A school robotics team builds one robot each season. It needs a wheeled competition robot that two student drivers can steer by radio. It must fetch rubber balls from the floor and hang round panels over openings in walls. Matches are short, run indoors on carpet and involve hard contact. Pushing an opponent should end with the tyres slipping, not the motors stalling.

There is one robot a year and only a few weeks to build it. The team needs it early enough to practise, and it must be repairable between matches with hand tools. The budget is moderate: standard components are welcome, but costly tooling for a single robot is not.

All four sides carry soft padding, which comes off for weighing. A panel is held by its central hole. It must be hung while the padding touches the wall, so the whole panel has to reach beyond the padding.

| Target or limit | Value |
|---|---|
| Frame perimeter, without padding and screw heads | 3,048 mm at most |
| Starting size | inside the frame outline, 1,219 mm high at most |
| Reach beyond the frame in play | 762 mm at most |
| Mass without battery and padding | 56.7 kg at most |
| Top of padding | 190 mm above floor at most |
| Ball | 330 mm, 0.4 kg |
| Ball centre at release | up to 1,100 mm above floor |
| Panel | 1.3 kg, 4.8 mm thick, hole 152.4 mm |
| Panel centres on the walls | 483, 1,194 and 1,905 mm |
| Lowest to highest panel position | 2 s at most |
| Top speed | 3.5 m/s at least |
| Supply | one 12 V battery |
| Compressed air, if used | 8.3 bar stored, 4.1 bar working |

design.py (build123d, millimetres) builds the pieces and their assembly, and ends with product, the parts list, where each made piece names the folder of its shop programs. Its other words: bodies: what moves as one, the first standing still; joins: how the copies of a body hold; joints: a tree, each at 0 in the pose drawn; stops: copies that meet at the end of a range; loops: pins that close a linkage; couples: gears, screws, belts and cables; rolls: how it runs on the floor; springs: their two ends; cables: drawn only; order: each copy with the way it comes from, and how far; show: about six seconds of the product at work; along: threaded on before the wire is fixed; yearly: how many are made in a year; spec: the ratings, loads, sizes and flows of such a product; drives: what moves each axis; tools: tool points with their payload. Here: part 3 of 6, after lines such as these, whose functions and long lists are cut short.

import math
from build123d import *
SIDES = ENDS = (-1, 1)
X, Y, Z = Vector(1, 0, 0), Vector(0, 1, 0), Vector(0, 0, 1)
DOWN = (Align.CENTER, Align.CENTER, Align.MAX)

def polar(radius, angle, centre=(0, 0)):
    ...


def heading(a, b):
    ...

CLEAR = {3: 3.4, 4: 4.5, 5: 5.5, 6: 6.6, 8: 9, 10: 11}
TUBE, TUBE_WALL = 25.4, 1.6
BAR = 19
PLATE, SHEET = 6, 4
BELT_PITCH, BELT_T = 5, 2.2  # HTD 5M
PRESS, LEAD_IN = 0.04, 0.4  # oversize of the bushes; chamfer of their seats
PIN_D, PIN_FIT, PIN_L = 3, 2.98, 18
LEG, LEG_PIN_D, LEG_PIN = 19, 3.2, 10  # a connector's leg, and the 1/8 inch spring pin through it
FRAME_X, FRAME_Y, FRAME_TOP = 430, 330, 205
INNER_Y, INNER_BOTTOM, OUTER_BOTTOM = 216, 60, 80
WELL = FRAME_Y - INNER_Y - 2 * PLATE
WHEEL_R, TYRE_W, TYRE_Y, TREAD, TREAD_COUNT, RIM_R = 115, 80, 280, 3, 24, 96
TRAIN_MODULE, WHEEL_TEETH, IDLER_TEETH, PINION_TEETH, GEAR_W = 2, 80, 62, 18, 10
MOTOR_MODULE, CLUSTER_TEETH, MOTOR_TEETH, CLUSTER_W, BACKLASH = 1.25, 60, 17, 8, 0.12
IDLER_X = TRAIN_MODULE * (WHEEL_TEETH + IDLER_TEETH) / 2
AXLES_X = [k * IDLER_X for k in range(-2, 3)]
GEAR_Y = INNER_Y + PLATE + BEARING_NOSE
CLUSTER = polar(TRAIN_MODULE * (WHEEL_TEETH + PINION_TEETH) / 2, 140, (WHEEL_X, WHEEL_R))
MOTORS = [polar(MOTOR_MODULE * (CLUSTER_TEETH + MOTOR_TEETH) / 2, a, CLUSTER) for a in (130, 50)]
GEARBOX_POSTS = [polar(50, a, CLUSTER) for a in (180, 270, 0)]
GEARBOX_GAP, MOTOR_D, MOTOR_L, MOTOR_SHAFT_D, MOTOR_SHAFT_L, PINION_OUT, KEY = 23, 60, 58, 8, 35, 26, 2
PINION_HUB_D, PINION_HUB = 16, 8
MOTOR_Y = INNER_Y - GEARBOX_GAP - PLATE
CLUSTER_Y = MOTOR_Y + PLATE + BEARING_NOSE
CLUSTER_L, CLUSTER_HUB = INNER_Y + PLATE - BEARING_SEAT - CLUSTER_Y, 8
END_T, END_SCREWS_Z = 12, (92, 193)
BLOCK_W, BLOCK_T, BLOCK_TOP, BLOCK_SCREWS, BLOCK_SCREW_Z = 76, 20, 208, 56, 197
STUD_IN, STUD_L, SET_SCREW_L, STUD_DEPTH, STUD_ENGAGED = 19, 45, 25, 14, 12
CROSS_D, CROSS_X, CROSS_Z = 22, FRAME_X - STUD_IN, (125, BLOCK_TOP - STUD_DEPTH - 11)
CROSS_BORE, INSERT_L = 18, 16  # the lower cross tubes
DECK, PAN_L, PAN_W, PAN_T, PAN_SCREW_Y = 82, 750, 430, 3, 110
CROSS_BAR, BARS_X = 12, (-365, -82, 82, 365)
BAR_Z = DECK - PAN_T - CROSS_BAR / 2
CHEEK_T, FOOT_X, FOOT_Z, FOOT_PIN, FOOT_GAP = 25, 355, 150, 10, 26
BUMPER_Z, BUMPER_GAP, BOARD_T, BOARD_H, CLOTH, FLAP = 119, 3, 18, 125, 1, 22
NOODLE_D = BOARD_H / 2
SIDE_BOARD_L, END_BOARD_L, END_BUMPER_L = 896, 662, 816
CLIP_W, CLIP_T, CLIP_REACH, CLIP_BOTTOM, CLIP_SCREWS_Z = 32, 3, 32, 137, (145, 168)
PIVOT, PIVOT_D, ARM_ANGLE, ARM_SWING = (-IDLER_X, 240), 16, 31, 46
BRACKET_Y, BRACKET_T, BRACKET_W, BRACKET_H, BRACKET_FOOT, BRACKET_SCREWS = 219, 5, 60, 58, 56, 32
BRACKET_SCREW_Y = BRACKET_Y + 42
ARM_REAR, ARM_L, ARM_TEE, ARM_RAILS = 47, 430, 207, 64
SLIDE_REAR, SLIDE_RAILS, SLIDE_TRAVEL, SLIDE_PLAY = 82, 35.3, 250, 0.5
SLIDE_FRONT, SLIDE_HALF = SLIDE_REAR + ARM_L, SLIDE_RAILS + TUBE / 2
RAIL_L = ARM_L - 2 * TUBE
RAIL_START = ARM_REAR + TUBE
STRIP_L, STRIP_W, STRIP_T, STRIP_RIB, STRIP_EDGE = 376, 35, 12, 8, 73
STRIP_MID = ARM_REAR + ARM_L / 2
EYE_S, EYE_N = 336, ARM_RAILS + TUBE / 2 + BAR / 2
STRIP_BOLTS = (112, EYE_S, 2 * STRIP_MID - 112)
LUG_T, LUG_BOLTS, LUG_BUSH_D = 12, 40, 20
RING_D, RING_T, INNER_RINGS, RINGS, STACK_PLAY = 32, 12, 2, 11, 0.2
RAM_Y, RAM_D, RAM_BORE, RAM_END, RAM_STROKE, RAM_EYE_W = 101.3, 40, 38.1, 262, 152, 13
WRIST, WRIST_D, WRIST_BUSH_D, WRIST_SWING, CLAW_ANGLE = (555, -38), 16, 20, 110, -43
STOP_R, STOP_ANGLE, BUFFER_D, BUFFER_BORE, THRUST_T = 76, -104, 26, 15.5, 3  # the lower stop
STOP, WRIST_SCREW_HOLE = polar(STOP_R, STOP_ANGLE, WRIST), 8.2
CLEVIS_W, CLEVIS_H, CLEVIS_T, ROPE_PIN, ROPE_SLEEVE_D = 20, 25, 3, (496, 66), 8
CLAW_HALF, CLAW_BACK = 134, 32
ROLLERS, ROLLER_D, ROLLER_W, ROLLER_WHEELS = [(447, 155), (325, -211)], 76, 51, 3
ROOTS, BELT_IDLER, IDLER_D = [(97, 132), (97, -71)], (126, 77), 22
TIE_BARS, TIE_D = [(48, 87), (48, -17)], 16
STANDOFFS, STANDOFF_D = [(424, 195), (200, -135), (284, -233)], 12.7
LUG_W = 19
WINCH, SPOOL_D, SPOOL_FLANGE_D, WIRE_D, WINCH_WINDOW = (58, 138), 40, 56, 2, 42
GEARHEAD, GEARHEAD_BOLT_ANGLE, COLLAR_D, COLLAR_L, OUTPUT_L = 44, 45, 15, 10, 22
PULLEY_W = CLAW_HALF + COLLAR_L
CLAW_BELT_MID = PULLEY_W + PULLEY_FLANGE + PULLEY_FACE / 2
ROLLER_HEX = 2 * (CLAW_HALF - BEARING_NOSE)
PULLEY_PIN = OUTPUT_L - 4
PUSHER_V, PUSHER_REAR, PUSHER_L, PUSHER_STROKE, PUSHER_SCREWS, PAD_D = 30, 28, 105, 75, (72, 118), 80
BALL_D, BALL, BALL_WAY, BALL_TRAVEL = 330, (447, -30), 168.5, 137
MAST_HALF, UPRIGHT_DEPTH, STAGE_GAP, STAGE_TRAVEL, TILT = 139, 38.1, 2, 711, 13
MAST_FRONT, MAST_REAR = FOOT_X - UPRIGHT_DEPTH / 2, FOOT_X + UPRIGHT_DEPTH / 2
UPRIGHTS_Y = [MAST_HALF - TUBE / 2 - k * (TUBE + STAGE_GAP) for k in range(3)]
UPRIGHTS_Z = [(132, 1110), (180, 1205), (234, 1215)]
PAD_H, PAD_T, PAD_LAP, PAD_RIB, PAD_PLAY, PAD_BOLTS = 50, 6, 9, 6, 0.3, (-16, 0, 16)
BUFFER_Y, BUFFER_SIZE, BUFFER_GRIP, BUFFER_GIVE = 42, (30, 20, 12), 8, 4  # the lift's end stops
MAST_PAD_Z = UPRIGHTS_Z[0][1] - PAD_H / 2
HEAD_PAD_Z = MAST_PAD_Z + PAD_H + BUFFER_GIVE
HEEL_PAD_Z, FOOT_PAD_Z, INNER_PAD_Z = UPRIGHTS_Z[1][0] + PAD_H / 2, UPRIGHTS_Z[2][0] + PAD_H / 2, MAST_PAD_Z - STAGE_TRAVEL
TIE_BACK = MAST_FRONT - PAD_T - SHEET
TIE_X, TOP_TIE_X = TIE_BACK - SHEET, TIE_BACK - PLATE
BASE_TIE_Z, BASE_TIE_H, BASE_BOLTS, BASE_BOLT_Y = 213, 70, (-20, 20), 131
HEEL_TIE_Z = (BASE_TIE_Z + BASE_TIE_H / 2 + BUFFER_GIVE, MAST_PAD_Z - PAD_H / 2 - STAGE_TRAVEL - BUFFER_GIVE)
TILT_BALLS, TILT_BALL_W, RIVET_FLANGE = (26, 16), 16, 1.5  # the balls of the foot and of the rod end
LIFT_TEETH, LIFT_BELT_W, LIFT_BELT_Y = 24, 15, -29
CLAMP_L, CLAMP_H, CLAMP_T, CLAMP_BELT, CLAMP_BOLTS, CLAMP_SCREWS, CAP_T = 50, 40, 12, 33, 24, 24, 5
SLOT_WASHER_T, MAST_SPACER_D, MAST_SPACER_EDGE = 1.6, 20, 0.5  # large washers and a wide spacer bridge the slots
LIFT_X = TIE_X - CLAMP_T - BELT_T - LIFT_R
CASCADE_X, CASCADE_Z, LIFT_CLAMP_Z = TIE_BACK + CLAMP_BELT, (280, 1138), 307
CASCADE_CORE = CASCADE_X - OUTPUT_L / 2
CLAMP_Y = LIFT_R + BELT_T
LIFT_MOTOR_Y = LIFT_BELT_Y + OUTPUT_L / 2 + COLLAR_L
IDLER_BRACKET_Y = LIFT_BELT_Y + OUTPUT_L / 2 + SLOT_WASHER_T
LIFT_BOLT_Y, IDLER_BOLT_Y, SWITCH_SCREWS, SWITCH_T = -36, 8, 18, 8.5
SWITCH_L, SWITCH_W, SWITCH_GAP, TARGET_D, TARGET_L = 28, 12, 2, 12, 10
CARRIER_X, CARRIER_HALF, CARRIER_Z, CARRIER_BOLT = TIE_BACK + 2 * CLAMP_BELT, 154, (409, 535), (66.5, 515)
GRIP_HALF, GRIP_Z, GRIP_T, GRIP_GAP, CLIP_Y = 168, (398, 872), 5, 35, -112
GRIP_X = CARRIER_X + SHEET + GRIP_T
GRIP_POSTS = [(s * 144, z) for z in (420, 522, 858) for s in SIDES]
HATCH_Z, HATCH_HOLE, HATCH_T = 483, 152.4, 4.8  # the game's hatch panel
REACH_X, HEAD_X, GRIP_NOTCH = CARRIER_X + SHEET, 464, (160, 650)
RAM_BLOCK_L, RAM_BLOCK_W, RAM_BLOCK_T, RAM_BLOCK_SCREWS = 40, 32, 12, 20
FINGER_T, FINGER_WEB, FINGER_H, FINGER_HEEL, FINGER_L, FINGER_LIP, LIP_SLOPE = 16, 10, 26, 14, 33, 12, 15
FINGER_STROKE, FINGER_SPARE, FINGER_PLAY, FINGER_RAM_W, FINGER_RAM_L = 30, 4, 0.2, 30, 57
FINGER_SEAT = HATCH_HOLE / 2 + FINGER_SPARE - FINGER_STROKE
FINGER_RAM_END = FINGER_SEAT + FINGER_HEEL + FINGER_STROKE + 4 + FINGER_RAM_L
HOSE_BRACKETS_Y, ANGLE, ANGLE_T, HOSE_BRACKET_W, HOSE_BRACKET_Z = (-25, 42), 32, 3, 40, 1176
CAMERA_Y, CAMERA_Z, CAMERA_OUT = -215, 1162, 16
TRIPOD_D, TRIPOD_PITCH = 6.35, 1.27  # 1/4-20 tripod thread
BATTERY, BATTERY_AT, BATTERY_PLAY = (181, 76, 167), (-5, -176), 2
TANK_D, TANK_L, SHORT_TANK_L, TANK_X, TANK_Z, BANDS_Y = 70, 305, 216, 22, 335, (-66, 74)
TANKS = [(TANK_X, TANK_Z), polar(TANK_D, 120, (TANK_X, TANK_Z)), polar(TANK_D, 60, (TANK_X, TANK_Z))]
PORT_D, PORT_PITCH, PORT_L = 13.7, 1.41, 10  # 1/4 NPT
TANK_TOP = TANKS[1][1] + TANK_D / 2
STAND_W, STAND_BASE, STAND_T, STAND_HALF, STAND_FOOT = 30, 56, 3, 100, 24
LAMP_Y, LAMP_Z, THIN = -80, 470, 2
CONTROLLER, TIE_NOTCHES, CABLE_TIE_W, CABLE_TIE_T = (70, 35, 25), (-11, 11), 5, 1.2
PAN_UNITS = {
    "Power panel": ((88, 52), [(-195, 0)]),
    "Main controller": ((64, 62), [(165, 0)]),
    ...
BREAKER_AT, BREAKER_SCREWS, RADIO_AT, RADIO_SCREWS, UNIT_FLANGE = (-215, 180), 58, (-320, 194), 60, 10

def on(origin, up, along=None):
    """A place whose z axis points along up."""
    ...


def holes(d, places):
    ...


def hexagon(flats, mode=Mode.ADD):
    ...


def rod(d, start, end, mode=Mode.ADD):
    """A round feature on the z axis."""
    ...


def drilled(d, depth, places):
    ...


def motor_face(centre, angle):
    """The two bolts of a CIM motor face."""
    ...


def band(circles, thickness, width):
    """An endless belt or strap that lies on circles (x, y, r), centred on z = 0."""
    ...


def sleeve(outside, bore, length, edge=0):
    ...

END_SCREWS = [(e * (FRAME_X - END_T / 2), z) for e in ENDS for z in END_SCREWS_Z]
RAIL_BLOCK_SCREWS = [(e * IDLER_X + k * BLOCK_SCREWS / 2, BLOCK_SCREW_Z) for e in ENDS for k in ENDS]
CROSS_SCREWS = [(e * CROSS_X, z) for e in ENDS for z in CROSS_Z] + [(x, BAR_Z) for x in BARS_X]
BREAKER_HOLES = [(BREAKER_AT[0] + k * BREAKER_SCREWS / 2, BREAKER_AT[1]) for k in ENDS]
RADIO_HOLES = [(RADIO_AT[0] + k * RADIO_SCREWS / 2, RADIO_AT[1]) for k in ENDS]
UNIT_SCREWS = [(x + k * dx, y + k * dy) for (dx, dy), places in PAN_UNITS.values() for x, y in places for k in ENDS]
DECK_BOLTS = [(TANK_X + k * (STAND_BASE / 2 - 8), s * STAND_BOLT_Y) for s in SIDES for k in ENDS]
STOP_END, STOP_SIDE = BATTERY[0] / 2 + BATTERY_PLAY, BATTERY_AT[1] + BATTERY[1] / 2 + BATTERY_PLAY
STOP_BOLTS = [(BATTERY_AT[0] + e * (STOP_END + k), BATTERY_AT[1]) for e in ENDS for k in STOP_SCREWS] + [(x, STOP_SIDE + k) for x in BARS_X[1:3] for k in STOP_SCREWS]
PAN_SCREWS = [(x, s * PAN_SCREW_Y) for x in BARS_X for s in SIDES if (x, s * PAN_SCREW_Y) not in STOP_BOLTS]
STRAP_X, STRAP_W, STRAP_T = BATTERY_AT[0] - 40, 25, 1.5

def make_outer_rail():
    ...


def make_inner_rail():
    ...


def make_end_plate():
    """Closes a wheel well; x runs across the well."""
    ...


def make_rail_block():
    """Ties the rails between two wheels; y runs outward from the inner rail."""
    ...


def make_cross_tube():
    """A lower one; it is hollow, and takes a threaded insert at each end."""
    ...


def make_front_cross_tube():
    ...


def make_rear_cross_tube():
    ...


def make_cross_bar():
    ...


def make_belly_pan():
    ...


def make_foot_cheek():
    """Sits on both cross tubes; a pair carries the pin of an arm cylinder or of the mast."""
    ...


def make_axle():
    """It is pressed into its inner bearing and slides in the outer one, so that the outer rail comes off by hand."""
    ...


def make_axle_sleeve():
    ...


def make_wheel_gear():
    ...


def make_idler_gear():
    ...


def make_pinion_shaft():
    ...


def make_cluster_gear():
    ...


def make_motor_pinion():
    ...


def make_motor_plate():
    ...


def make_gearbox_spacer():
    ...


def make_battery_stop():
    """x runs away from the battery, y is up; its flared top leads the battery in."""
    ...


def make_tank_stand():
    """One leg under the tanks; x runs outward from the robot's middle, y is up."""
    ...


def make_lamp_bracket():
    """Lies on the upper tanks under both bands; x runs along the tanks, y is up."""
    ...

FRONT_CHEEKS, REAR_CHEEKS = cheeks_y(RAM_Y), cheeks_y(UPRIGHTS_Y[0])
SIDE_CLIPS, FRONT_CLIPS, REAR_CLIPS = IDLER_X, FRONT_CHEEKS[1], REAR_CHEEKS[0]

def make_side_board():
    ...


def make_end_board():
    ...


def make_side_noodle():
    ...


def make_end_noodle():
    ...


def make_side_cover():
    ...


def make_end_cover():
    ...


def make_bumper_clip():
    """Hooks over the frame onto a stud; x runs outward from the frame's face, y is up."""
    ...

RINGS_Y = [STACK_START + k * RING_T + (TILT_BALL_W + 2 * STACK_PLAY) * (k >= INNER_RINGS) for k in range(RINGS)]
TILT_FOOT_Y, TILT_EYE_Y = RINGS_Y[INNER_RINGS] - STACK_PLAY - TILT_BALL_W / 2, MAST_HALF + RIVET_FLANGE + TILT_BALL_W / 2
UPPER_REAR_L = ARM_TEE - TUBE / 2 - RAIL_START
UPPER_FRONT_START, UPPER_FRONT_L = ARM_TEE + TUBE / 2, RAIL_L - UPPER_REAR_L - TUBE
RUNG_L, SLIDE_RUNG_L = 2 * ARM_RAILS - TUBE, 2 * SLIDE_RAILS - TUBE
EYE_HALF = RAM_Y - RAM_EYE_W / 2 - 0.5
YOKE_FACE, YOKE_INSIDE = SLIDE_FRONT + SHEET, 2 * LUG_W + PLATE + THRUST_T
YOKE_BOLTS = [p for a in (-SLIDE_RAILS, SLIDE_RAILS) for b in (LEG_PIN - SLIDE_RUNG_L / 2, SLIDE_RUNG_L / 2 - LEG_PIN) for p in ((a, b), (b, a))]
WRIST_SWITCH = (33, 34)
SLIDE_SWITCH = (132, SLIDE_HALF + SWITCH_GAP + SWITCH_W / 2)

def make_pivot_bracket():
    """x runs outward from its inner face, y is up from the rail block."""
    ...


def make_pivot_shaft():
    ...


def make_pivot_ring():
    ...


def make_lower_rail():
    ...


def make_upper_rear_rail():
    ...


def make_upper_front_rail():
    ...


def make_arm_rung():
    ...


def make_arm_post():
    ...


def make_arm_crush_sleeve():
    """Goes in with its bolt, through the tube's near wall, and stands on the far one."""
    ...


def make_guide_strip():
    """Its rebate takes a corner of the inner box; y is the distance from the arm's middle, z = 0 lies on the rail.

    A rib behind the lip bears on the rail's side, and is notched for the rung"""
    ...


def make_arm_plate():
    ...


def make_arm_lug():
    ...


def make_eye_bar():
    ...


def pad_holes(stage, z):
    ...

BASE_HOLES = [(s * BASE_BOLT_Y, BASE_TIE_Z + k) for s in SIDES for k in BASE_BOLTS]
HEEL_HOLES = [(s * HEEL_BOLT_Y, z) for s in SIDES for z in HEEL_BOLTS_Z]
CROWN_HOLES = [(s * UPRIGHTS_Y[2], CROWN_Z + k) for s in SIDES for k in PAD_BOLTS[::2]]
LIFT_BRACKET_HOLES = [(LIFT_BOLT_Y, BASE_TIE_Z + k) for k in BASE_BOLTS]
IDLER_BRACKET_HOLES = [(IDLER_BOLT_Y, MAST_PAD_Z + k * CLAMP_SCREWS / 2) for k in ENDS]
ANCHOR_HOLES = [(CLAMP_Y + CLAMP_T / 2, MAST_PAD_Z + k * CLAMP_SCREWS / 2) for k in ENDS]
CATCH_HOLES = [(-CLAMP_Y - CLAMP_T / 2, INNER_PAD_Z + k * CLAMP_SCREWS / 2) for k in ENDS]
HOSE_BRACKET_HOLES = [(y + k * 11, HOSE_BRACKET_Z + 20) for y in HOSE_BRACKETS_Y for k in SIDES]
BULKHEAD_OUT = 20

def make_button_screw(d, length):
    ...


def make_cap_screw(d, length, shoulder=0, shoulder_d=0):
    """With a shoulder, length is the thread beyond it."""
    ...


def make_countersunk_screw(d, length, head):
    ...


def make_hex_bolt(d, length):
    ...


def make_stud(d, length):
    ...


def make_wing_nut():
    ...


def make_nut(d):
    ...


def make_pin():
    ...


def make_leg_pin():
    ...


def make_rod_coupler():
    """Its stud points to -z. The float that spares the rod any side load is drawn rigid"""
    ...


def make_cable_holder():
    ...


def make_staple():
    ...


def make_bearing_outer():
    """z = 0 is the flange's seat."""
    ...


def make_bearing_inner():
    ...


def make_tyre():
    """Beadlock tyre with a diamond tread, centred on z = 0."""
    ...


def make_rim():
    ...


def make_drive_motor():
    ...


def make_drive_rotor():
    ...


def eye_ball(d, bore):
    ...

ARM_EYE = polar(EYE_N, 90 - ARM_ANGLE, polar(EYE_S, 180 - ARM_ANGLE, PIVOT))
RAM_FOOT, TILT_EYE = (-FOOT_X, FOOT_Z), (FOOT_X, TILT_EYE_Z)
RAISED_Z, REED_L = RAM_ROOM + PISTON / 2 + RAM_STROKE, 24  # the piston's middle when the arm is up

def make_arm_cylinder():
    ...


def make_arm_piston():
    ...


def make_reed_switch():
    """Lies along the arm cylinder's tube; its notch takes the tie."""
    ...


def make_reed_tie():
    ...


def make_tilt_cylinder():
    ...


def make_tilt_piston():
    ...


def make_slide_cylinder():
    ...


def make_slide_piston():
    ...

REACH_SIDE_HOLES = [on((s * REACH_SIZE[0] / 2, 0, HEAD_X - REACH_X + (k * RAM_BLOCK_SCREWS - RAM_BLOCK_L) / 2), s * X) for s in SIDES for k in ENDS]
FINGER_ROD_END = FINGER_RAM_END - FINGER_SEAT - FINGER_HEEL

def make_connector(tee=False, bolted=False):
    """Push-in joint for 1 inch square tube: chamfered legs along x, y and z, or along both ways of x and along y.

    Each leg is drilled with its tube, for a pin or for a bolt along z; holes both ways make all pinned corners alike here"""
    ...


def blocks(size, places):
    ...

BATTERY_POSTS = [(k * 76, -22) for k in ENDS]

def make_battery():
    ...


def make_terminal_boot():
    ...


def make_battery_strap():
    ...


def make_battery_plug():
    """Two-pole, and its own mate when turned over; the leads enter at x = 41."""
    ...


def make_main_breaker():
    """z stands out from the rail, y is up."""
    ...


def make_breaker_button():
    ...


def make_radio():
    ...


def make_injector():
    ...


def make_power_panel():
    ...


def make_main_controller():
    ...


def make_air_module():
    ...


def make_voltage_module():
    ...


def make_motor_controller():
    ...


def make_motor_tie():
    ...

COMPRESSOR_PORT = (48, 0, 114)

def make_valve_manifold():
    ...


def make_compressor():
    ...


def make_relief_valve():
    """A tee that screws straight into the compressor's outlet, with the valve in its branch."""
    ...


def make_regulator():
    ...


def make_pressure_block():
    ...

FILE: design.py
def make_tank(length):
    with BuildPart() as tank:
        Cylinder(TANK_D / 2, length - 20)
        fillet(tank.edges().filter_by(GeomType.CIRCLE), 18)
        Cylinder(16, length)
        with BuildPart(mode=Mode.SUBTRACT) as air:
            Cylinder(TANK_D / 2 - 5, length - 32)
            fillet(air.edges().filter_by(GeomType.CIRCLE), 13)
            Cylinder(4, length)
        drilled(PORT_D, PORT_L + 2, [on((0, 0, e * length / 2), e * Z) for e in ENDS])
    return tank.part


def make_tank_fitting():
    with BuildPart() as fitting:
        rod(16, 0, 7)
        chamfer(fitting.edges().sort_by(Axis.Z)[-1], 1)
        rod(PORT_D, -PORT_L, 0)
        rod(4, -PORT_L, 7, Mode.SUBTRACT)
    return fitting.part


def make_tank_band():
    bottom, top = TANK_Z - TANK_D / 2 - STAND_T, TANK_TOP + THIN
    r, half = TANK_D / 2, TANK_D / 2 + 3
    with BuildPart() as clamp:
        add(band([(TANK_X - STAND_W / 2, bottom, 0.01), (TANK_X + STAND_W / 2, bottom, 0.01), (*TANKS[0], r), (*TANKS[2], r),
                  (TANK_X + half, top, 0.01), (TANK_X - half, top, 0.01), (*TANKS[1], r), (*TANKS[0], r)], 0.7, 12))
        with Locations(on((TANKS[1][0], top + 5, 0), X)):
            Cylinder(4.6, 22)  # worm
    return clamp.part


def make_lamp_base():
    with BuildPart() as base:
        rod(41, 0, 20)
        rod(22, -14, 0)
        blocks((14, 16, 12), [(0, 0, -26)])  # terminals
    return base.part


def make_lamp_lens():
    with BuildPart() as lens:
        with BuildSketch(Plane.XZ):
            Polygon((0, 20), (20.5, 20), (20.5, 32), (13, 46), (0, 46), align=None)
        revolve(axis=Axis.Z)
    return lens.part


def ring_nut(flats, d, height):
    with BuildPart() as nut:
        with BuildSketch():
            hexagon(flats)
            Circle(d / 2, mode=Mode.SUBTRACT)
        extrude(amount=height)
    return nut.part


def make_bulkhead():
    """Hangs under its bracket, at z = 0."""
    with BuildPart() as union:
        rod(22, -24, 0)
        fillet(union.edges().sort_by(Axis.Z)[0], 6)
        rod(12, 0, 13)
    return union.part


def make_tube_clip():
    """Sits on the edge of the gripper's back plate, at z = 0, and holds the tubes that come down from the crown."""
    with BuildPart() as clip:
        with BuildSketch(Plane.XZ):
            with Locations((0, 9)):
                Circle(10)
                Circle(6.5, mode=Mode.SUBTRACT)
        extrude(amount=6, both=True)
        with Locations((0, 0, 2)):
            Box(12, 12, 12, align=DOWN)
        Box(GRIP_T, 14, 12, align=DOWN, mode=Mode.SUBTRACT)
    return clip.part


def make_camera():
    """Hangs under its bracket and looks along x."""
    with BuildPart() as camera:
        with BuildSketch(Plane.YZ):
            Polygon((-8, 0), (30, 0), (22, -20), (20, -46), (-6, -40), (2, -20), align=None)
        extrude(amount=11, both=True)
        with Locations((4, -6, -30)):
            with Locations(Rot(0, 90, 0)):
                Cylinder(15, 40)
        fillet(camera.edges().filter_by(GeomType.CIRCLE).group_by(Axis.X)[-1], 4)
        drilled(TRIPOD_D, 9, [(0, 0, 0)])
    return camera.part


def make_switch():
    """Inductive; it senses at its +y edge."""
    with BuildPart() as switch:
        with BuildSketch():
            RectangleRounded(SWITCH_L, SWITCH_W, 2)
            holes(CLEAR[3], [(k * SWITCH_SCREWS / 2, 0) for k in ENDS])
        extrude(amount=SWITCH_T)
    return switch.part


# ================================================================ places
def side(x, y, z):
    """A flat piece stands along the robot, with its thickness toward -y."""
    return on((x, y, z), -Y, X)


def pair(y, thickness, x=0, z=0):
    """Two such pieces, left then right, their inner faces y from the middle."""
    return [side(x, -y, z), side(x, y + thickness, z)]


def outward(s, y, point, turn=0):
    """z points away from the middle on side s (toward it if y is negative); point is (x, z)."""
    return on((point[0], s * abs(y), point[1]), s * math.copysign(1, y) * Y, (math.cos(math.radians(turn)), 0, math.sin(math.radians(turn))))


def both_sides(y, points):
    return [outward(s, y, p) for s in SIDES for p in points]


def athwart(x, points=((0, 0),), way=X):
    """Places (y, z) on a plane across the robot."""
    return [on((x, y, z), way, way.X * Y) for y, z in points]


def xz(point, y=0):
    return Vector(point[0], y, point[1])


def toward(start, end):
    way = (end - start).normalized()
    return on(start, way, (way.Z, 0, -way.X))


def slanted(point, angle):
    """Axes that reach forward at angle above level; their y points to the left."""
    a = math.radians(angle)
    return on((point[0], 0, point[1]), (math.sin(a), 0, math.cos(a)), (-math.cos(a), 0, math.sin(a)))


def within(frame, places):
    return [frame * p for p in places]


def spot(frame, *point):
    return (frame * Pos(*point)).position


def meshed(turn, teeth, centre, other_teeth, other_centre):
    """The turn that sets the other gear's teeth in this one's gaps."""
    line = heading(centre, other_centre)
    return line + 180 - (0.5 - (line - turn) * teeth / 360) % 1 * 360 / other_teeth


# Chassis
AXLES = [(x, WHEEL_R) for x in AXLES_X]
TURNS = [0.0] * 5
for driver, driven in ((2, 1), (1, 0), (2, 3), (3, 4)):
    TURNS[driven] = meshed(TURNS[driver], (WHEEL_TEETH, IDLER_TEETH)[driver % 2], AXLES[driver], (WHEEL_TEETH, IDLER_TEETH)[driven % 2], AXLES[driven])
CLUSTER_TURN = meshed(TURNS[4], WHEEL_TEETH, AXLES[4], PINION_TEETH, CLUSTER)
MOTOR_TURNS = [meshed(CLUSTER_TURN, CLUSTER_TEETH, CLUSTER, MOTOR_TEETH, p) for p in MOTORS]


def on_axles(y, which=slice(None)):
    return [outward(s, y, p, turn) for s in SIDES for p, turn in list(zip(AXLES, TURNS))[which]]


WHEELS, IDLERS = slice(0, 5, 2), slice(1, 5, 2)
on_cluster = lambda y: [outward(s, y, CLUSTER, CLUSTER_TURN) for s in SIDES]
on_motors = lambda y: [outward(s, y, p, turn) for s in SIDES for p, turn in zip(MOTORS, MOTOR_TURNS)]
AT_PINIONS = on_motors(MOTOR_Y + PINION_OUT - GEAR_W)
AT_PINION_SCREWS = [p * on((0, PINION_HUB_D / 2, -PINION_HUB / 2), Y) for p in AT_PINIONS]
AT_INNER_BEARINGS, AT_OUTER_BEARINGS = both_sides(INNER_Y + PLATE, AXLES), both_sides(PLATE - FRAME_Y, AXLES)
AT_CLUSTER_BEARINGS = [outward(s, y, CLUSTER) for s in SIDES for y in (MOTOR_Y + PLATE, INNER_Y + PLATE)]
AT_DRIVE_BEARINGS = AT_INNER_BEARINGS + AT_OUTER_BEARINGS + AT_CLUSTER_BEARINGS
AT_RAIL_SCREWS = both_sides(-INNER_Y, END_SCREWS + RAIL_BLOCK_SCREWS) + both_sides(FRAME_Y, END_SCREWS + RAIL_BLOCK_SCREWS)
AT_CROSS_SCREWS = both_sides(INNER_Y + PLATE, CROSS_SCREWS)
AT_MOTOR_SCREWS = both_sides(MOTOR_Y + PLATE, [p for motor in MOTORS for p in motor_face(motor, 90)])
AT_GEARBOX_SCREWS = both_sides(-MOTOR_Y, GEARBOX_POSTS)
AT_UNIT_SCREWS = [outward(s, UNIT_FLANGE - INNER_Y, p) for s, points in zip(SIDES, (BREAKER_HOLES, RADIO_HOLES)) for p in points]
CHEEKS = sorted([(s * y, e) for e, ys in zip(ENDS, (FRONT_CHEEKS, REAR_CHEEKS)) for y in ys for s in SIDES], reverse=True)
STUD_CHEEKS = [(y, e) for y, e in CHEEKS if abs(y) == (FRONT_CLIPS if e < 0 else REAR_CLIPS)]
STUDS = [(e * IDLER_X, s * (FRAME_Y - STUD_IN)) for s in SIDES for e in ENDS]
STUD_FLOOR = CROSS_Z[1] + CROSS_D / 2 - STUD_ENGAGED
AT_STUDS = [Pos(x, y, BLOCK_TOP - STUD_ENGAGED + STUD_L) for x, y in STUDS]
AT_CHEEK_STUDS = [Pos(e * CROSS_X, y, STUD_FLOOR + STUD_L) for y, e in STUD_CHEEKS]
AT_STUD_NUTS = [Pos(p.position.X, p.position.Y, BLOCK_TOP + CLIP_T) * Rot(0, 0, turn) for places, turn in ((AT_STUDS, 0), (AT_CHEEK_STUDS, 90)) for p in places]
AT_SET_SCREWS = [Pos(e * CROSS_X, y, STUD_FLOOR + SET_SCREW_L) for y, e in CHEEKS if (y, e) not in STUD_CHEEKS]
FOOT_HALF = FOOT_GAP / 2 + CHEEK_T
FEET = [(e, s, y) for e, y in zip(ENDS, (RAM_Y, UPRIGHTS_Y[0])) for s in SIDES]
AT_FOOT_BOLTS = [outward(s, FOOT_HALF + y, (e * FOOT_X, FOOT_Z)) for e, s, y in FEET]
AT_FOOT_NUTS = [outward(s, FOOT_HALF - y, (e * FOOT_X, FOOT_Z)) for e, s, y in FEET]
AT_PAN_SCREWS = [Pos(x, y, DECK) for x, y in PAN_SCREWS]
AT_UNDER_SCREWS = [on((x, y, DECK - PAN_T), -Z) for x, y in UNIT_SCREWS]
AT_DECK_BOLTS = [Pos(x, y, DECK + STAND_T) for x, y in DECK_BOLTS]
AT_DECK_NUTS = [on((x, y, DECK - PAN_T), -Z) for x, y in DECK_BOLTS + STOP_BOLTS[:4]]
AT_STOPS = [on((BATTERY_AT[0] + e * STOP_END, BATTERY_AT[1], DECK), -e * Y, e * X) for e in ENDS] + [on((x, STOP_SIDE, DECK), X, Y) for x in BARS_X[1:3]]
AT_STOP_SCREWS = [Pos(x, y, DECK + SHEET) for x, y in STOP_BOLTS]
on_pan = lambda unit: [Pos(x, y, DECK) for x, y in PAN_UNITS[unit][1]]
AT_CONTROLLERS = on_pan("Pan controller") + [Pos(CLUSTER[0], s * (MOTOR_Y - 22), MOTORS[0][1] + MOTOR_D / 2) for s in SIDES]
AT_RELIEF_VALVE = on_pan("Compressor")[0] * Pos(*COMPRESSOR_PORT)
AT_BREAKER = on((BREAKER_AT[0], -INNER_Y, BREAKER_AT[1]), Y, -X)
AT_RADIO = on((RADIO_AT[0], INNER_Y, RADIO_AT[1]), -Y, X)
AT_TANKS = [side(x, (length - SHORT_TANK_L) / 2, z) for (x, z), length in zip(TANKS, (SHORT_TANK_L, TANK_L, TANK_L))]
AT_TANK_FITTINGS = [p * on((0, 0, e * length / 2), e * Z) for e in (1, -1) for p, length in zip(AT_TANKS, (SHORT_TANK_L, TANK_L, TANK_L))]
AT_LAMP = side(TANK_X, LAMP_Y, LAMP_Z)
AT_BOOTS = [Pos(BATTERY_AT[0] + x, BATTERY_AT[1] + y, DECK + BATTERY[2]) for x, y in BATTERY_POSTS]
AT_PLUG = outward(-1, 175, (49, 368), 50)

# Bumpers: left, right, front, rear
BUMPERS = [on((0, s * (FRAME_Y + BUMPER_GAP), BUMPER_Z), Z, s * X) for s in SIDES] + [on((e * (FRAME_X + BUMPER_GAP), 0, BUMPER_Z), Z, -e * Y) for e in ENDS]
CLIPS = [(frame, k * c) for frame, c in zip(BUMPERS, (SIDE_CLIPS, SIDE_CLIPS, FRONT_CLIPS, REAR_CLIPS)) for k in ENDS]
AT_CLIP_SCREWS = [frame * on((x, -CLIP_T, z - BUMPER_Z), -Y) for frame, x in CLIPS for z in CLIP_SCREWS_Z]
AT_STAPLES = [frame * side(k * (length / 2 - 40), -CLOTH, s * (BOARD_H - FLAP) / 2)
              for frame, length in zip(BUMPERS, (SIDE_BOARD_L, SIDE_BOARD_L, END_BOARD_L, END_BOARD_L)) for k in (-1, 0, 1) for s in SIDES]


def noodles(frames, length):
    return [frame * on((-length / 2, BOARD_T + NOODLE_D / 2, k * NOODLE_D / 2), X) for frame in frames for k in ENDS]


# Arm
ARM = slanted(PIVOT, ARM_ANGLE)
ALONG, ABOVE = spot(ARM, 1, 0, 0) - ARM.position, spot(ARM, 0, 0, 1) - ARM.position
CORNERS = [(w, n) for n in ENDS for w in SIDES]
ARM_RINGS = (ARM_REAR + TUBE / 2, ARM_REAR + ARM_L - TUBE / 2)
SLIDE_RINGS = (SLIDE_REAR + TUBE / 2, SLIDE_FRONT - TUBE / 2)


def connectors(rings, half):
    return within(ARM, [on((s, w * half, n * half), way * X, -w * Y if way * w * n > 0 else -n * Z) for s, way in zip(rings, (1, -1)) for w, n in CORNERS])


def rails(start, half, corners):
    return within(ARM, [on((start, w * half, n * half), X, n * Z) for w, n in corners])


def rungs(s, half, which=ENDS):
    """Across the box, below and above."""
    return within(ARM, [on((s, TUBE / 2 - half, n * half), Y, X) for n in which])


def posts(s, half):
    return within(ARM, [on((s, w * half, TUBE / 2 - half), Z, X) for w in SIDES])


def leg_pins(tubes, way):
    """Through both ends of each tube (place, length). Those in rails come from outside the box, the others along way."""
    for place, length in tubes:
        across = place.x_axis.direction
        out = way if abs(across.dot(way)) > 0.9 else across * math.copysign(1, across.dot(place.position - ARM.position))
        yield from (on(spot(place, 0, 0, z) - out * TUBE / 2, out) for z in (LEG_PIN, length - LEG_PIN))


AT_LOWER_RAILS, AT_UPPER_REAR_RAILS = rails(RAIL_START, ARM_RAILS, CORNERS[:2]), rails(RAIL_START, ARM_RAILS, CORNERS[2:])
AT_UPPER_FRONT_RAILS, AT_ARM_POSTS = rails(UPPER_FRONT_START, ARM_RAILS, CORNERS[2:]), posts(ARM_RINGS[0], ARM_RAILS)
AT_ARM_RUNGS = rungs(ARM_RINGS[0], ARM_RAILS) + rungs(ARM_RINGS[1], ARM_RAILS) + posts(ARM_RINGS[1], ARM_RAILS) + rungs(ARM_TEE, ARM_RAILS, [1])
AT_SLIDE_RAILS, AT_SLIDE_CORNERS = rails(SLIDE_REAR + TUBE, SLIDE_RAILS, CORNERS), connectors(SLIDE_RINGS, SLIDE_RAILS)
AT_SLIDE_RUNGS = rungs(SLIDE_RINGS[0], SLIDE_RAILS) + posts(SLIDE_RINGS[0], SLIDE_RAILS)
AT_YOKE_RUNGS = rungs(SLIDE_RINGS[1], SLIDE_RAILS, [-1]) + posts(SLIDE_RINGS[1], SLIDE_RAILS)
ARM_TUBES = {"Lower rail": (AT_LOWER_RAILS, RAIL_L), "Upper rear rail": (AT_UPPER_REAR_RAILS, UPPER_REAR_L), "Upper front rail": (AT_UPPER_FRONT_RAILS, UPPER_FRONT_L),
             "Arm post": (AT_ARM_POSTS, RUNG_L), "Arm rung": (AT_ARM_RUNGS, RUNG_L)}
SLIDE_TUBES = {"Slide rail": (AT_SLIDE_RAILS, RAIL_L), "Slide rung": (AT_SLIDE_RUNGS, SLIDE_RUNG_L)}
AT_ARM_PINS, AT_SLIDE_PINS = (list(leg_pins([(p, length) for places, length in tubes.values() for p in places], way)) for tubes, way in ((ARM_TUBES, ALONG), (SLIDE_TUBES, -ALONG)))
STRIP_FACE = ARM_RAILS - TUBE / 2
STRIP_FIXINGS = [(s, w, n) for w, n in CORNERS for s in STRIP_BOLTS]
AT_STRIP_BOLTS = within(ARM, [on((s, w * ARM_RAILS, n * (STRIP_FACE + TUBE)), n * Z) for s, w, n in STRIP_FIXINGS if (s, n) != (EYE_S, 1)])

AT_EYE_BAR_BOLTS = within(ARM, [Pos(EYE_S, w * ARM_RAILS, EYE_N + BAR / 2) for w in SIDES])
AT_STRIP_NUTS = within(ARM, [on((s, w * ARM_RAILS, n * (STRIP_FACE - STRIP_T)), -n * Z, X) for s, w, n in STRIP_FIXINGS])
AT_LUG_BOLTS = within(ARM, [on((RAIL_START, w * ARM_RAILS, n * LUG_BOLTS / 2), X) for w, n in CORNERS])
AT_ARM_SLEEVES = (within(ARM, [on((s, w * ARM_RAILS, n * (STRIP_FACE + TUBE_WALL)), n * Z) for s, w, n in STRIP_FIXINGS])
                  + [p * Pos(0, 0, TUBE_WALL - TUBE) for p in AT_LUG_BOLTS])
AT_RING_STACK = [outward(s, y, PIVOT) for s in SIDES for y in RINGS_Y]
AT_BRACKET_SCREWS = [Pos(PIVOT[0] + k * BRACKET_SCREWS / 2, s * BRACKET_SCREW_Y, BLOCK_TOP + BRACKET_T) for s in SIDES for k in ENDS]
AT_PIVOT_WASHERS, AT_PIVOT_BOLTS = both_sides(BRACKET_Y + BRACKET_T, [PIVOT]), both_sides(BRACKET_Y + BRACKET_T + 2, [PIVOT])
AT_ARM_CYLINDERS = [toward(xz(RAM_FOOT, s * RAM_Y), xz(ARM_EYE, s * RAM_Y)) for s in SIDES]
AT_TILT_CYLINDERS = [toward(xz(PIVOT, s * TILT_FOOT_Y), xz(TILT_EYE, s * TILT_EYE_Y)) for s in SIDES]
AT_EYE_SCREWS = both_sides(EYE_HALF + RAM_EYE_W + 1, [ARM_EYE])
AT_SLIDE_CYLINDER = ARM * on((SLIDE_FRONT, 0, 0), -X, Z)
AT_YOKE_BOLTS = within(ARM, [on((YOKE_FACE, *p), X) for p in YOKE_BOLTS])
AT_YOKE_WASHERS = within(ARM, [on((SLIDE_FRONT - TUBE, *p), -X, Y) for p in YOKE_BOLTS])
AT_YOKE_NUTS = [p * Pos(0, 0, 1) for p in AT_YOKE_WASHERS]
AT_CLEVIS_BOLT, AT_ROPE_PIN = ARM * Pos(SLIDE_RINGS[1], 0, SLIDE_HALF + CLEVIS_T), ARM * outward(1, CLEVIS_W / 2, ROPE_PIN)
AT_CLEVIS_NUTS = [AT_CLEVIS_BOLT * on((0, 0, -CLEVIS_T - TUBE), -Z), AT_ROPE_PIN * on((0, 0, -CLEVIS_W), -Z)]
AT_WRIST_WASHERS = within(ARM, both_sides(YOKE_INSIDE + SHEET, [WRIST, STOP]))
AT_WRIST_SCREWS = [p * Pos(0, 0, 1.6) for p in AT_WRIST_WASHERS]
AT_WRIST_SWITCH_SCREWS = within(ARM, [on((YOKE_FACE + SWITCH_T, WRIST_SWITCH[0], WRIST_SWITCH[1] + k * SWITCH_SCREWS / 2), X) for k in ENDS])
AT_SLIDE_SWITCH = ARM * on((SLIDE_SWITCH[0], -SLIDE_SWITCH[1], STRIP_FACE - STRIP_T), -Z, -X)
AT_SLIDE_SWITCH_SCREWS = [AT_SLIDE_SWITCH * Pos(k * SWITCH_SCREWS / 2, 0, SWITCH_T) for k in ENDS]
AT_SPRING_BAYS = [ARM * side(WRIST[0], w, WRIST[1]) for w in (-LUG_W - PLATE, 0, LUG_W, YOKE_INSIDE - THRUST_T)]
AT_SPRINGS = [p * Pos(0, 0, 1.6) for p in AT_SPRING_BAYS]

# Claw; in its axes the left side is +y
WRIST_AT = spot(ARM, WRIST[0], 0, WRIST[1])
CLAW = slanted((WRIST_AT.X, WRIST_AT.Z), CLAW_ANGLE)
OUT = spot(CLAW, 1, 0, 0) - WRIST_AT
left = lambda w, points, turn=0: [CLAW * outward(1, w, p, turn) for p in points]
AT_JAW_PLATES = within(CLAW, pair(CLAW_HALF, PLATE))
AT_ROLLER_BEARINGS = within(CLAW, both_sides(-CLAW_HALF, ROLLERS))
AT_ROLLER_SHAFTS = within(CLAW, [on((u, -ROLLER_HEX / 2, v), Y, X) for u, v in ROLLERS])
AT_ROLLER_MOTORS = left(CLAW_HALF, ROOTS, GEARHEAD_BOLT_ANGLE)
AT_WINCH = CLAW * outward(-1, -LUG_W - PLATE, WINCH, GEARHEAD_BOLT_ANGLE)
AT_LIFT_MOTOR = on((LIFT_X, LIFT_MOTOR_Y, BASE_TIE_Z), -Y, Z)
AT_OUTPUTS = AT_ROLLER_MOTORS + [AT_WINCH, AT_LIFT_MOTOR]
AT_OUTPUT_SCREWS = [p * Pos(0, 0, COLLAR_L + OUTPUT_L + 1.6) for p in AT_OUTPUTS]
AT_CLAW_FACE_SCREWS = (left(CLAW_HALF + PLATE, [p for root in ROOTS for p in motor_face(root, GEARHEAD_BOLT_ANGLE)])
                       + within(CLAW, [outward(-1, -LUG_W, p) for p in motor_face(WINCH, GEARHEAD_BOLT_ANGLE)])
                       + within(CLAW, both_sides(LUG_W + PLATE, [(u, PUSHER_V) for u in PUSHER_SCREWS])))
AT_TIE_SCREWS = within(CLAW, both_sides(CLAW_HALF + PLATE + 1.5, TIE_BARS))
AT_STANDOFF_SCREWS = within(CLAW, both_sides(CLAW_HALF + PLATE, STANDOFFS))
AT_PUSHER = CLAW * on((PUSHER_REAR, 0, PUSHER_V), X, Z)
AT_BELT_IDLER = left(CLAW_BELT_MID - 3.5, [BELT_IDLER])[0]
BALL_AT = Vector(spot(CLAW, BALL[0], 0, BALL[1]).X, 0, BALL_D / 2)
INWARD = spot(CLAW, polar(1, BALL_WAY)[0], 0, polar(1, BALL_WAY)[1]) - WRIST_AT


# Mast
def pads(stage, z, lap):
    """Front left, front right, rear left, rear right; lap is 1 outward, -1 inward."""
    return [on((FOOT_X + e * (UPRIGHT_DEPTH / 2 + PAD_T), s * UPRIGHTS_Y[stage], z), -e * X, lap * s * Y) for e in ENDS for s in SIDES]


def uprights(stage):
    return [on((FOOT_X, s * UPRIGHTS_Y[stage], UPRIGHTS_Z[stage][0]), Z, s * X) for s in SIDES]


front = lambda x, points: athwart(x, points, -X)
PAD_FRONT, PAD_BACK = MAST_FRONT - PAD_T, MAST_REAR + PAD_T
TOP_HOLES, STAGE_HOLES, LOW_HOLES = pad_holes(0, MAST_PAD_Z), pad_holes(1, HEAD_PAD_Z), pad_holes(1, HEEL_PAD_Z) + pad_holes(2, FOOT_PAD_Z)
SLEEVE_HOLES = BASE_HOLES + HEEL_HOLES + CROWN_HOLES
AT_PADS = pads(0, MAST_PAD_Z, -1) + pads(1, HEEL_PAD_Z, 1) + pads(1, HEAD_PAD_Z, -1) + pads(2, INNER_PAD_Z, 1) + pads(2, FOOT_PAD_Z, 1)
AT_BUFFERS = [on((TIE_X + SHEET / 2, s * BUFFER_Y, z + e * BUFFER_GIVE), e * Z, Y) for z, e in zip(HEEL_TIE_Z, ENDS) for s in SIDES]
AT_BRACKET_BOLTS = front(TIE_X - SHEET, LIFT_BRACKET_HOLES) + front(TOP_TIE_X - SHEET, IDLER_BRACKET_HOLES)
AT_ANCHOR_SCREWS, AT_CATCH_SCREWS = front(TOP_TIE_X, ANCHOR_HOLES), athwart(CARRIER_X + SHEET, CATCH_HOLES)
AT_CLAMP_BLOCKS = [on((TIE_BACK, CLAMP_Y, MAST_PAD_Z), Y, X), on((CARRIER_X, -CLAMP_Y, INNER_PAD_Z), -Y, -X),
                   on((TIE_X - CLAMP_T, LIFT_BELT_Y + CLAMP_BELT, LIFT_CLAMP_Z), X, -Y)]
clamp_holes = lambda block, z, up: [block * on((CLAMP_BELT + k * CLAMP_BOLTS / 2, 0, z), up, X) for k in ENDS]
AT_CLAMP_BOLTS = [p for block in AT_CLAMP_BLOCKS[:2] for p in clamp_holes(block, CLAMP_T, Z)]
AT_LIFT_CLAMP_BOLTS = clamp_holes(AT_CLAMP_BLOCKS[2], CLAMP_T + SHEET, Z)
AT_CLAMP_NUTS = [p for block in AT_CLAMP_BLOCKS for p in clamp_holes(block, -BELT_T - CAP_T, -Z)]
AT_MAST_NUTS = athwart(PAD_BACK, TOP_HOLES) + athwart(TIE_BACK, LIFT_BRACKET_HOLES + IDLER_BRACKET_HOLES)
AT_CROWN_BOLTS = front(TIE_X - THIN, CROWN_HOLES[:2]) + front(TIE_X, CROWN_HOLES[2:])
AT_INNER_NUTS = athwart(TIE_BACK, HOSE_BRACKET_HOLES) + athwart(CARRIER_X + SHEET, pad_holes(2, INNER_PAD_Z))
CASCADE = [(0, z) for z in CASCADE_Z]
AT_IDLERS = [side(LIFT_X, LIFT_BELT_Y, MAST_PAD_Z)] + athwart(CASCADE_X, CASCADE)
AT_SLOT_WASHERS = [side(LIFT_X, IDLER_BRACKET_Y, MAST_PAD_Z), on((LIFT_X, IDLER_BRACKET_Y + SHEET, MAST_PAD_Z), Y, Z)] + front(TIE_X, CASCADE[1:])
AT_CASCADE_BOLTS = front(TIE_X, CASCADE[:1]) + [AT_SLOT_WASHERS[2] * Pos(0, 0, SLOT_WASHER_T)]
AT_IDLER_NUTS = [AT_SLOT_WASHERS[1] * Pos(0, 0, SLOT_WASHER_T)] + athwart(CASCADE_CORE + OUTPUT_L, CASCADE)
AT_LIFT_SCREWS = [AT_LIFT_MOTOR * Pos(*p, SHEET) for p in motor_face((0, 0), 0)]
AT_TILT_SCREWS = both_sides(TILT_EYE_Y + TILT_BALL_W / 2, [TILT_EYE])
AT_BULKHEADS = [Pos(TIE_X - BULKHEAD_OUT, y, HOSE_BRACKET_Z) for y in HOSE_BRACKETS_Y]
AT_CAMERA = Pos(TIE_X + CAMERA_OUT, CAMERA_Y, CAMERA_Z)

# Gripper
GRIP_FACE = GRIP_X + GRIP_GAP + GRIP_T
AT_GRIP_SCREWS = front(CARRIER_X, GRIP_POSTS[:4]) + front(GRIP_X - GRIP_T, GRIP_POSTS[4:]) + athwart(GRIP_FACE, GRIP_POSTS)
AT_TUBE_CLIP = Pos(GRIP_X - GRIP_T / 2, CLIP_Y, GRIP_Z[1])
AT_REACH, HEAD = (on((x, 0, HATCH_Z), X, Y) for x in (REACH_X, HEAD_X))
on_head = lambda points: [HEAD * Pos(*p, SHEET) for p in points]
AT_RAM_SCREWS = [AT_REACH * p * Pos(0, 0, RAM_BLOCK_T) for p in REACH_SIDE_HOLES]
AT_FINGERS = [on((HEAD_X, k * FINGER_T / 2, HATCH_Z + k * FINGER_SEAT), -k * Y, X) for k in (1, -1)]
AT_FINGER_CYLINDERS = [on((HEAD_X - FINGER_RAM_W / 2, 0, HATCH_Z + k * FINGER_RAM_END), -k * Z, X) for k in (1, -1)]
AT_ROD_SCREWS = [p * Pos(0, 0, FINGER_ROD_END + FINGER_HEEL + 2) for p in AT_FINGER_CYLINDERS]


def copies(piece, places):
    return [place * piece for place in places]


if __name__ == "__main__":
    bearing_outer, bearing_inner, face_screw = make_bearing_outer(), make_bearing_inner(), make_button_screw(5, 12)
    screw_4x12, screw_4x16, screw_5x16 = make_button_screw(4, 12), make_button_screw(4, 16), make_button_screw(5, 16)
    bolt_4x60, bolt_4x65, bolt_4x70, washer_5 = make_cap_screw(4, 60), make_cap_screw(4, 65), make_cap_screw(4, 70), sleeve(10, 5.3, 1)
    nut_4, nut_5, nut_6 = (make_nut(d) for d in (4, 5, 6))
    connector, ring = make_connector(), make_pivot_ring()
    assembly = Compound(children=[
        *copies(make_inner_rail(), pair(INNER_Y, PLATE)),  # Inner rail
        *copies(make_outer_rail(), pair(FRAME_Y - PLATE, PLATE)),  # Outer rail
        *copies(make_end_plate(), [on((e * (FRAME_X - END_T), s * (INNER_Y + PLATE + WELL / 2), 0), e * X, e * Y) for s in SIDES for e in ENDS]),  # End plate
        *copies(make_rail_block(), [on((e * IDLER_X, s * (INNER_Y + PLATE), BLOCK_TOP - BLOCK_T), Z, s * X) for s in SIDES for e in ENDS]),  # Rail block
        *copies(screw_5x16, AT_RAIL_SCREWS),  # Rail screw
        *copies(make_cross_tube(), [side(e * CROSS_X, INNER_Y, CROSS_Z[0]) for e in ENDS]),  # Cross tube
        *copies(sleeve(CROSS_BORE + PRESS, 6, INSERT_L, LEAD_IN), both_sides(INNER_Y - INSERT_L, [(e * CROSS_X, CROSS_Z[0]) for e in ENDS])),  # Tube insert
        side(-CROSS_X, INNER_Y, CROSS_Z[1]) * make_front_cross_tube(),  # Front cross tube-1
        side(CROSS_X, INNER_Y, CROSS_Z[1]) * make_rear_cross_tube(),  # Rear cross tube-1
        *copies(make_cross_bar(), [on((x, INNER_Y, BAR_Z), -Y, Z) for x in BARS_X]),  # Cross bar
        *copies(make_button_screw(6, 20), AT_CROSS_SCREWS),  # Cross screw
        Pos(0, 0, DECK - PAN_T) * make_belly_pan(),  # Belly pan-1
        *copies(screw_4x12, AT_PAN_SCREWS),  # Pan screw
        *copies(make_foot_cheek(), [on((0, y + e * CHEEK_T / 2, 0), -e * Y, e * X) for y, e in CHEEKS]),  # Foot cheek
        *copies(make_stud(6, SET_SCREW_L), AT_SET_SCREWS),  # Set screw
        *copies(make_stud(6, STUD_L), AT_CHEEK_STUDS),  # Cheek stud
        *copies(make_cap_screw(10, 90), AT_FOOT_BOLTS),  # Foot bolt
        *copies(make_nut(10), AT_FOOT_NUTS),  # Foot nut

        *copies(bearing_outer, AT_DRIVE_BEARINGS + AT_ROLLER_BEARINGS),  # Bearing outer ring
        *copies(bearing_inner, AT_DRIVE_BEARINGS + AT_ROLLER_BEARINGS),  # Bearing inner ring
        *copies(make_axle(), on_axles(GEAR_Y)),  # Axle
        *copies(make_wheel_gear(), on_axles(GEAR_Y, WHEELS)),  # Wheel gear
        *copies(make_idler_gear(), on_axles(GEAR_Y, IDLERS)),  # Idler gear
        *copies(make_axle_sleeve(), on_axles(GEAR_Y + GEAR_W, IDLERS)),  # Axle sleeve
        *copies(make_rim(), on_axles(TYRE_Y, WHEELS)),  # Rim
        *copies(make_tyre(), on_axles(TYRE_Y, WHEELS)),  # Tyre
        *copies(make_pinion_shaft(), on_cluster(GEAR_Y)),  # Pinion shaft
        *copies(make_cluster_gear(), on_cluster(CLUSTER_Y)),  # Cluster gear
        *copies(make_pin(), [p * on((-PIN_L / 2, 0, 0), X) for p in on_cluster(CLUSTER_Y + CLUSTER_HUB / 2) + left(PULLEY_W + PULLEY_PIN, ROLLERS)]),  # Cross pin
        *copies(make_motor_plate(), pair(MOTOR_Y, PLATE)),  # Motor plate
        *copies(make_gearbox_spacer(), both_sides(MOTOR_Y + PLATE, GEARBOX_POSTS)),  # Gearbox spacer
        *copies(make_button_screw(5, 35), AT_GEARBOX_SCREWS),  # Gearbox screw
        *copies(make_drive_motor(), [outward(s, MOTOR_Y, p, 90) for s in SIDES for p in MOTORS]),  # Drive motor
        *copies(make_drive_rotor(), on_motors(MOTOR_Y)),  # Drive rotor
        *copies(make_motor_pinion(), AT_PINIONS),  # Motor pinion
        *copies(make_stud(4, 4), AT_PINION_SCREWS),  # Pinion screw
        *copies(face_screw, AT_MOTOR_SCREWS),  # Motor screw

        *copies(make_side_board(), [p * side(0, 0, 0) for p in BUMPERS[:2]]),  # Side board
        *copies(make_end_board(), [p * side(0, 0, 0) for p in BUMPERS[2:]]),  # End board
        *copies(make_side_noodle(), noodles(BUMPERS[:2], SIDE_BOARD_L)),  # Side noodle
        *copies(make_end_noodle(), noodles(BUMPERS[2:], END_BUMPER_L)),  # End noodle
        *copies(make_side_cover(), BUMPERS[:2]),  # Side cover
        *copies(make_end_cover(), BUMPERS[2:]),  # End cover
        *copies(make_staple(), AT_STAPLES),  # Staple
        *copies(make_bumper_clip(), [frame * on((x, -BUMPER_GAP, -BUMPER_Z), X, Y) for frame, x in CLIPS]),  # Bumper clip
        *copies(make_countersunk_screw(4, 16, 8), AT_CLIP_SCREWS),  # Clip screw
        *copies(make_stud(6, STUD_L), AT_STUDS),  # Bumper stud
        *copies(make_wing_nut(), AT_STUD_NUTS),  # Stud nut

        Pos(*BATTERY_AT, DECK) * make_battery(),  # Battery-1
        AT_BOOTS[0] * make_terminal_boot(),  # Minus boot-1
        AT_BOOTS[1] * make_terminal_boot(),  # Plus boot-1
        *copies(make_battery_stop(), AT_STOPS),  # Battery stop
        *copies(screw_4x16, AT_STOP_SCREWS),  # Stop screw
        on((STRAP_X, BATTERY_AT[1], DECK), X, Y) * make_battery_strap(),  # Battery strap-1
        AT_PLUG * make_battery_plug(),  # Battery plug-1
        AT_PLUG * Rot(0, 180, 0) * make_battery_plug(),  # Robot plug-1
        AT_BREAKER * make_main_breaker(),  # Main breaker-1
        AT_BREAKER * on((0, 24, 15), Y, X) * make_breaker_button(),  # Breaker button-1
        AT_RADIO * make_radio(),  # Radio-1
        *copies(screw_5x16, AT_UNIT_SCREWS),  # Unit screw
        on((-335, -INNER_Y, 197), Y, -X) * make_injector(),  # Power injector-1
        *copies(make_power_panel(), on_pan("Power panel")),  # Power panel
        *copies(make_main_controller(), on_pan("Main controller")),  # Main controller
        *copies(make_voltage_module(), on_pan("Voltage module")),  # Voltage module
        *copies(make_air_module(), on_pan("Air module")),  # Air module
        *copies(make_motor_controller(), AT_CONTROLLERS),  # Motor controller
        *copies(make_motor_tie(), [side(0, s * (MOTOR_Y - 22) + y, 0) for s in SIDES for y in TIE_NOTCHES]),  # Motor tie
        *copies(make_compressor(), on_pan("Compressor")),  # Compressor
        AT_RELIEF_VALVE * make_relief_valve(),  # Relief valve-1
        *copies(make_pressure_block(), on_pan("Pressure block")),  # Pressure block
        *copies(make_regulator(), on_pan("Regulator")),  # Regulator
        *copies(make_valve_manifold(), on_pan("Valve manifold")),  # Valve manifold
        *copies(screw_4x12, AT_UNDER_SCREWS),  # Under screw
        *copies(make_tank_stand(), [on((TANK_X, 0, DECK), s * X, s * Y) for s in SIDES]),  # Tank stand
        *copies(screw_4x12, AT_DECK_BOLTS),  # Deck bolt
        *copies(nut_4, AT_DECK_NUTS),  # Deck nut
        AT_TANKS[0] * make_tank(SHORT_TANK_L),  # Short tank-1
        *copies(make_tank(TANK_L), AT_TANKS[1:]),  # Tank
        *copies(make_tank_fitting(), AT_TANK_FITTINGS),  # Tank fitting
        *copies(make_tank_band(), [side(0, y, 0) for y in BANDS_Y]),  # Tank band
        on((TANK_X, 0, TANK_TOP), X, Y) * make_lamp_bracket(),  # Lamp bracket-1
        AT_LAMP * make_lamp_base(),  # Lamp base-1
        AT_LAMP * make_lamp_lens(),  # Lamp lens-1
        AT_LAMP * Pos(0, 0, -THIN - 6) * ring_nut(27, 22, 6),  # Lamp nut-1

        *copies(make_pivot_bracket(), [on((PIVOT[0], s * BRACKET_Y, BLOCK_TOP), s * X, s * Y) for s in SIDES]),  # Pivot bracket
        *copies(make_button_screw(6, 20), AT_BRACKET_SCREWS),  # Bracket screw
        side(PIVOT[0], BRACKET_Y + BRACKET_T, PIVOT[1]) * make_pivot_shaft(),  # Pivot shaft-1
        *copies(sleeve(20, 10.5, 2), AT_PIVOT_WASHERS),  # Pivot washer
        *copies(make_hex_bolt(10, 20), AT_PIVOT_BOLTS),  # Pivot bolt
        *copies(ring, [p for k, p in enumerate(AT_RING_STACK) if k % RINGS % 2 == 0]),  # Blue ring
        *copies(ring, [p for k, p in enumerate(AT_RING_STACK) if k % RINGS % 2]),  # White ring
        *copies(make_arm_cylinder(), AT_ARM_CYLINDERS),  # Arm cylinder
        *copies(make_arm_piston(), AT_ARM_CYLINDERS),  # Arm piston
        AT_ARM_CYLINDERS[1] * Pos(0, 0, RAISED_Z) * make_reed_switch(),  # Reed switch-1
        AT_ARM_CYLINDERS[1] * Pos(0, 0, RAISED_Z) * make_reed_tie(),  # Reed tie-1
        *copies(make_tilt_cylinder(), AT_TILT_CYLINDERS),  # Tilt cylinder
        *copies(make_tilt_piston(), AT_TILT_CYLINDERS),  # Tilt piston
        *copies(eye_ball(TILT_BALLS[0], PIVOT_D), both_sides(TILT_FOOT_Y, [PIVOT])),  # Tilt foot ball
        *copies(eye_ball(TILT_BALLS[1], 8), both_sides(TILT_EYE_Y, [TILT_EYE])),  # Tilt eye ball

        *copies(connector, connectors(ARM_RINGS, ARM_RAILS)),  # Arm corner
        *copies(make_connector(tee=True), within(ARM, [on((ARM_TEE, w * ARM_RAILS, ARM_RAILS), Z, -w * X) for w in SIDES])),  # Arm tee
        *copies(make_lower_rail(), AT_LOWER_RAILS),  # Lower rail
        *copies(make_upper_rear_rail(), AT_UPPER_REAR_RAILS),  # Upper rear rail
        *copies(make_upper_front_rail(), AT_UPPER_FRONT_RAILS),  # Upper front rail
        *copies(make_arm_post(), AT_ARM_POSTS),  # Arm post
        *copies(make_arm_rung(), AT_ARM_RUNGS),  # Arm rung
        *copies(make_leg_pin(), AT_ARM_PINS),  # Arm pin
        *copies(make_cable_holder(), within(ARM, [Pos(s, 0, ARM_RAILS + TUBE / 2) for s in (ARM_RINGS[0], ARM_TEE)])),  # Cable holder
        *copies(make_guide_strip(), within(ARM, [on((STRIP_MID, 0, n * STRIP_FACE), -n * Z, -w * n * X) for w, n in CORNERS])),  # Guide strip
        *copies(make_button_screw(5, 45), AT_STRIP_BOLTS),  # Strip bolt
        *copies(nut_5, AT_STRIP_NUTS),  # Strip nut
        ARM * on((EYE_S, -EYE_HALF, EYE_N), Y, Z) * make_eye_bar(),  # Eye bar-1
        *copies(make_cap_screw(5, 65), AT_EYE_BAR_BOLTS),  # Eye bar bolt
        *copies(make_cap_screw(8, 13, RAM_EYE_W + 1, 10), AT_EYE_SCREWS),  # Eye screw
        ARM * on((ARM_REAR - PLATE, 0, 0), X, Y) * make_arm_plate(),  # Arm plate-1
        *copies(make_arm_lug(), within(ARM, pair(ARM_RAILS - LUG_T / 2, LUG_T))),  # Arm lug

        *copies(sleeve(LUG_BUSH_D + PRESS, PIVOT_D + 0.07, LUG_T), within(ARM, pair(ARM_RAILS - LUG_T / 2, LUG_T))),  # Arm bush
        *copies(make_button_screw(5, 45), AT_LUG_BOLTS),  # Lug bolt
        *copies(make_arm_crush_sleeve(), AT_ARM_SLEEVES),  # Arm crush sleeve
        ARM * on((ARM_REAR, 0, 0), X) * make_rod_coupler(),  # Rod coupler-1
        ARM * on((ARM_REAR - PLATE, 0, 0), -X) * make_nut(8),  # Coupler nut-1
        AT_SLIDE_CYLINDER * make_slide_piston(),  # Slide piston-1

        AT_SLIDE_CYLINDER * make_slide_cylinder(),  # Slide cylinder-1
        ARM * on((YOKE_FACE, 0, 0), X) * make_cap_screw(8, 20),  # Cylinder screw-1
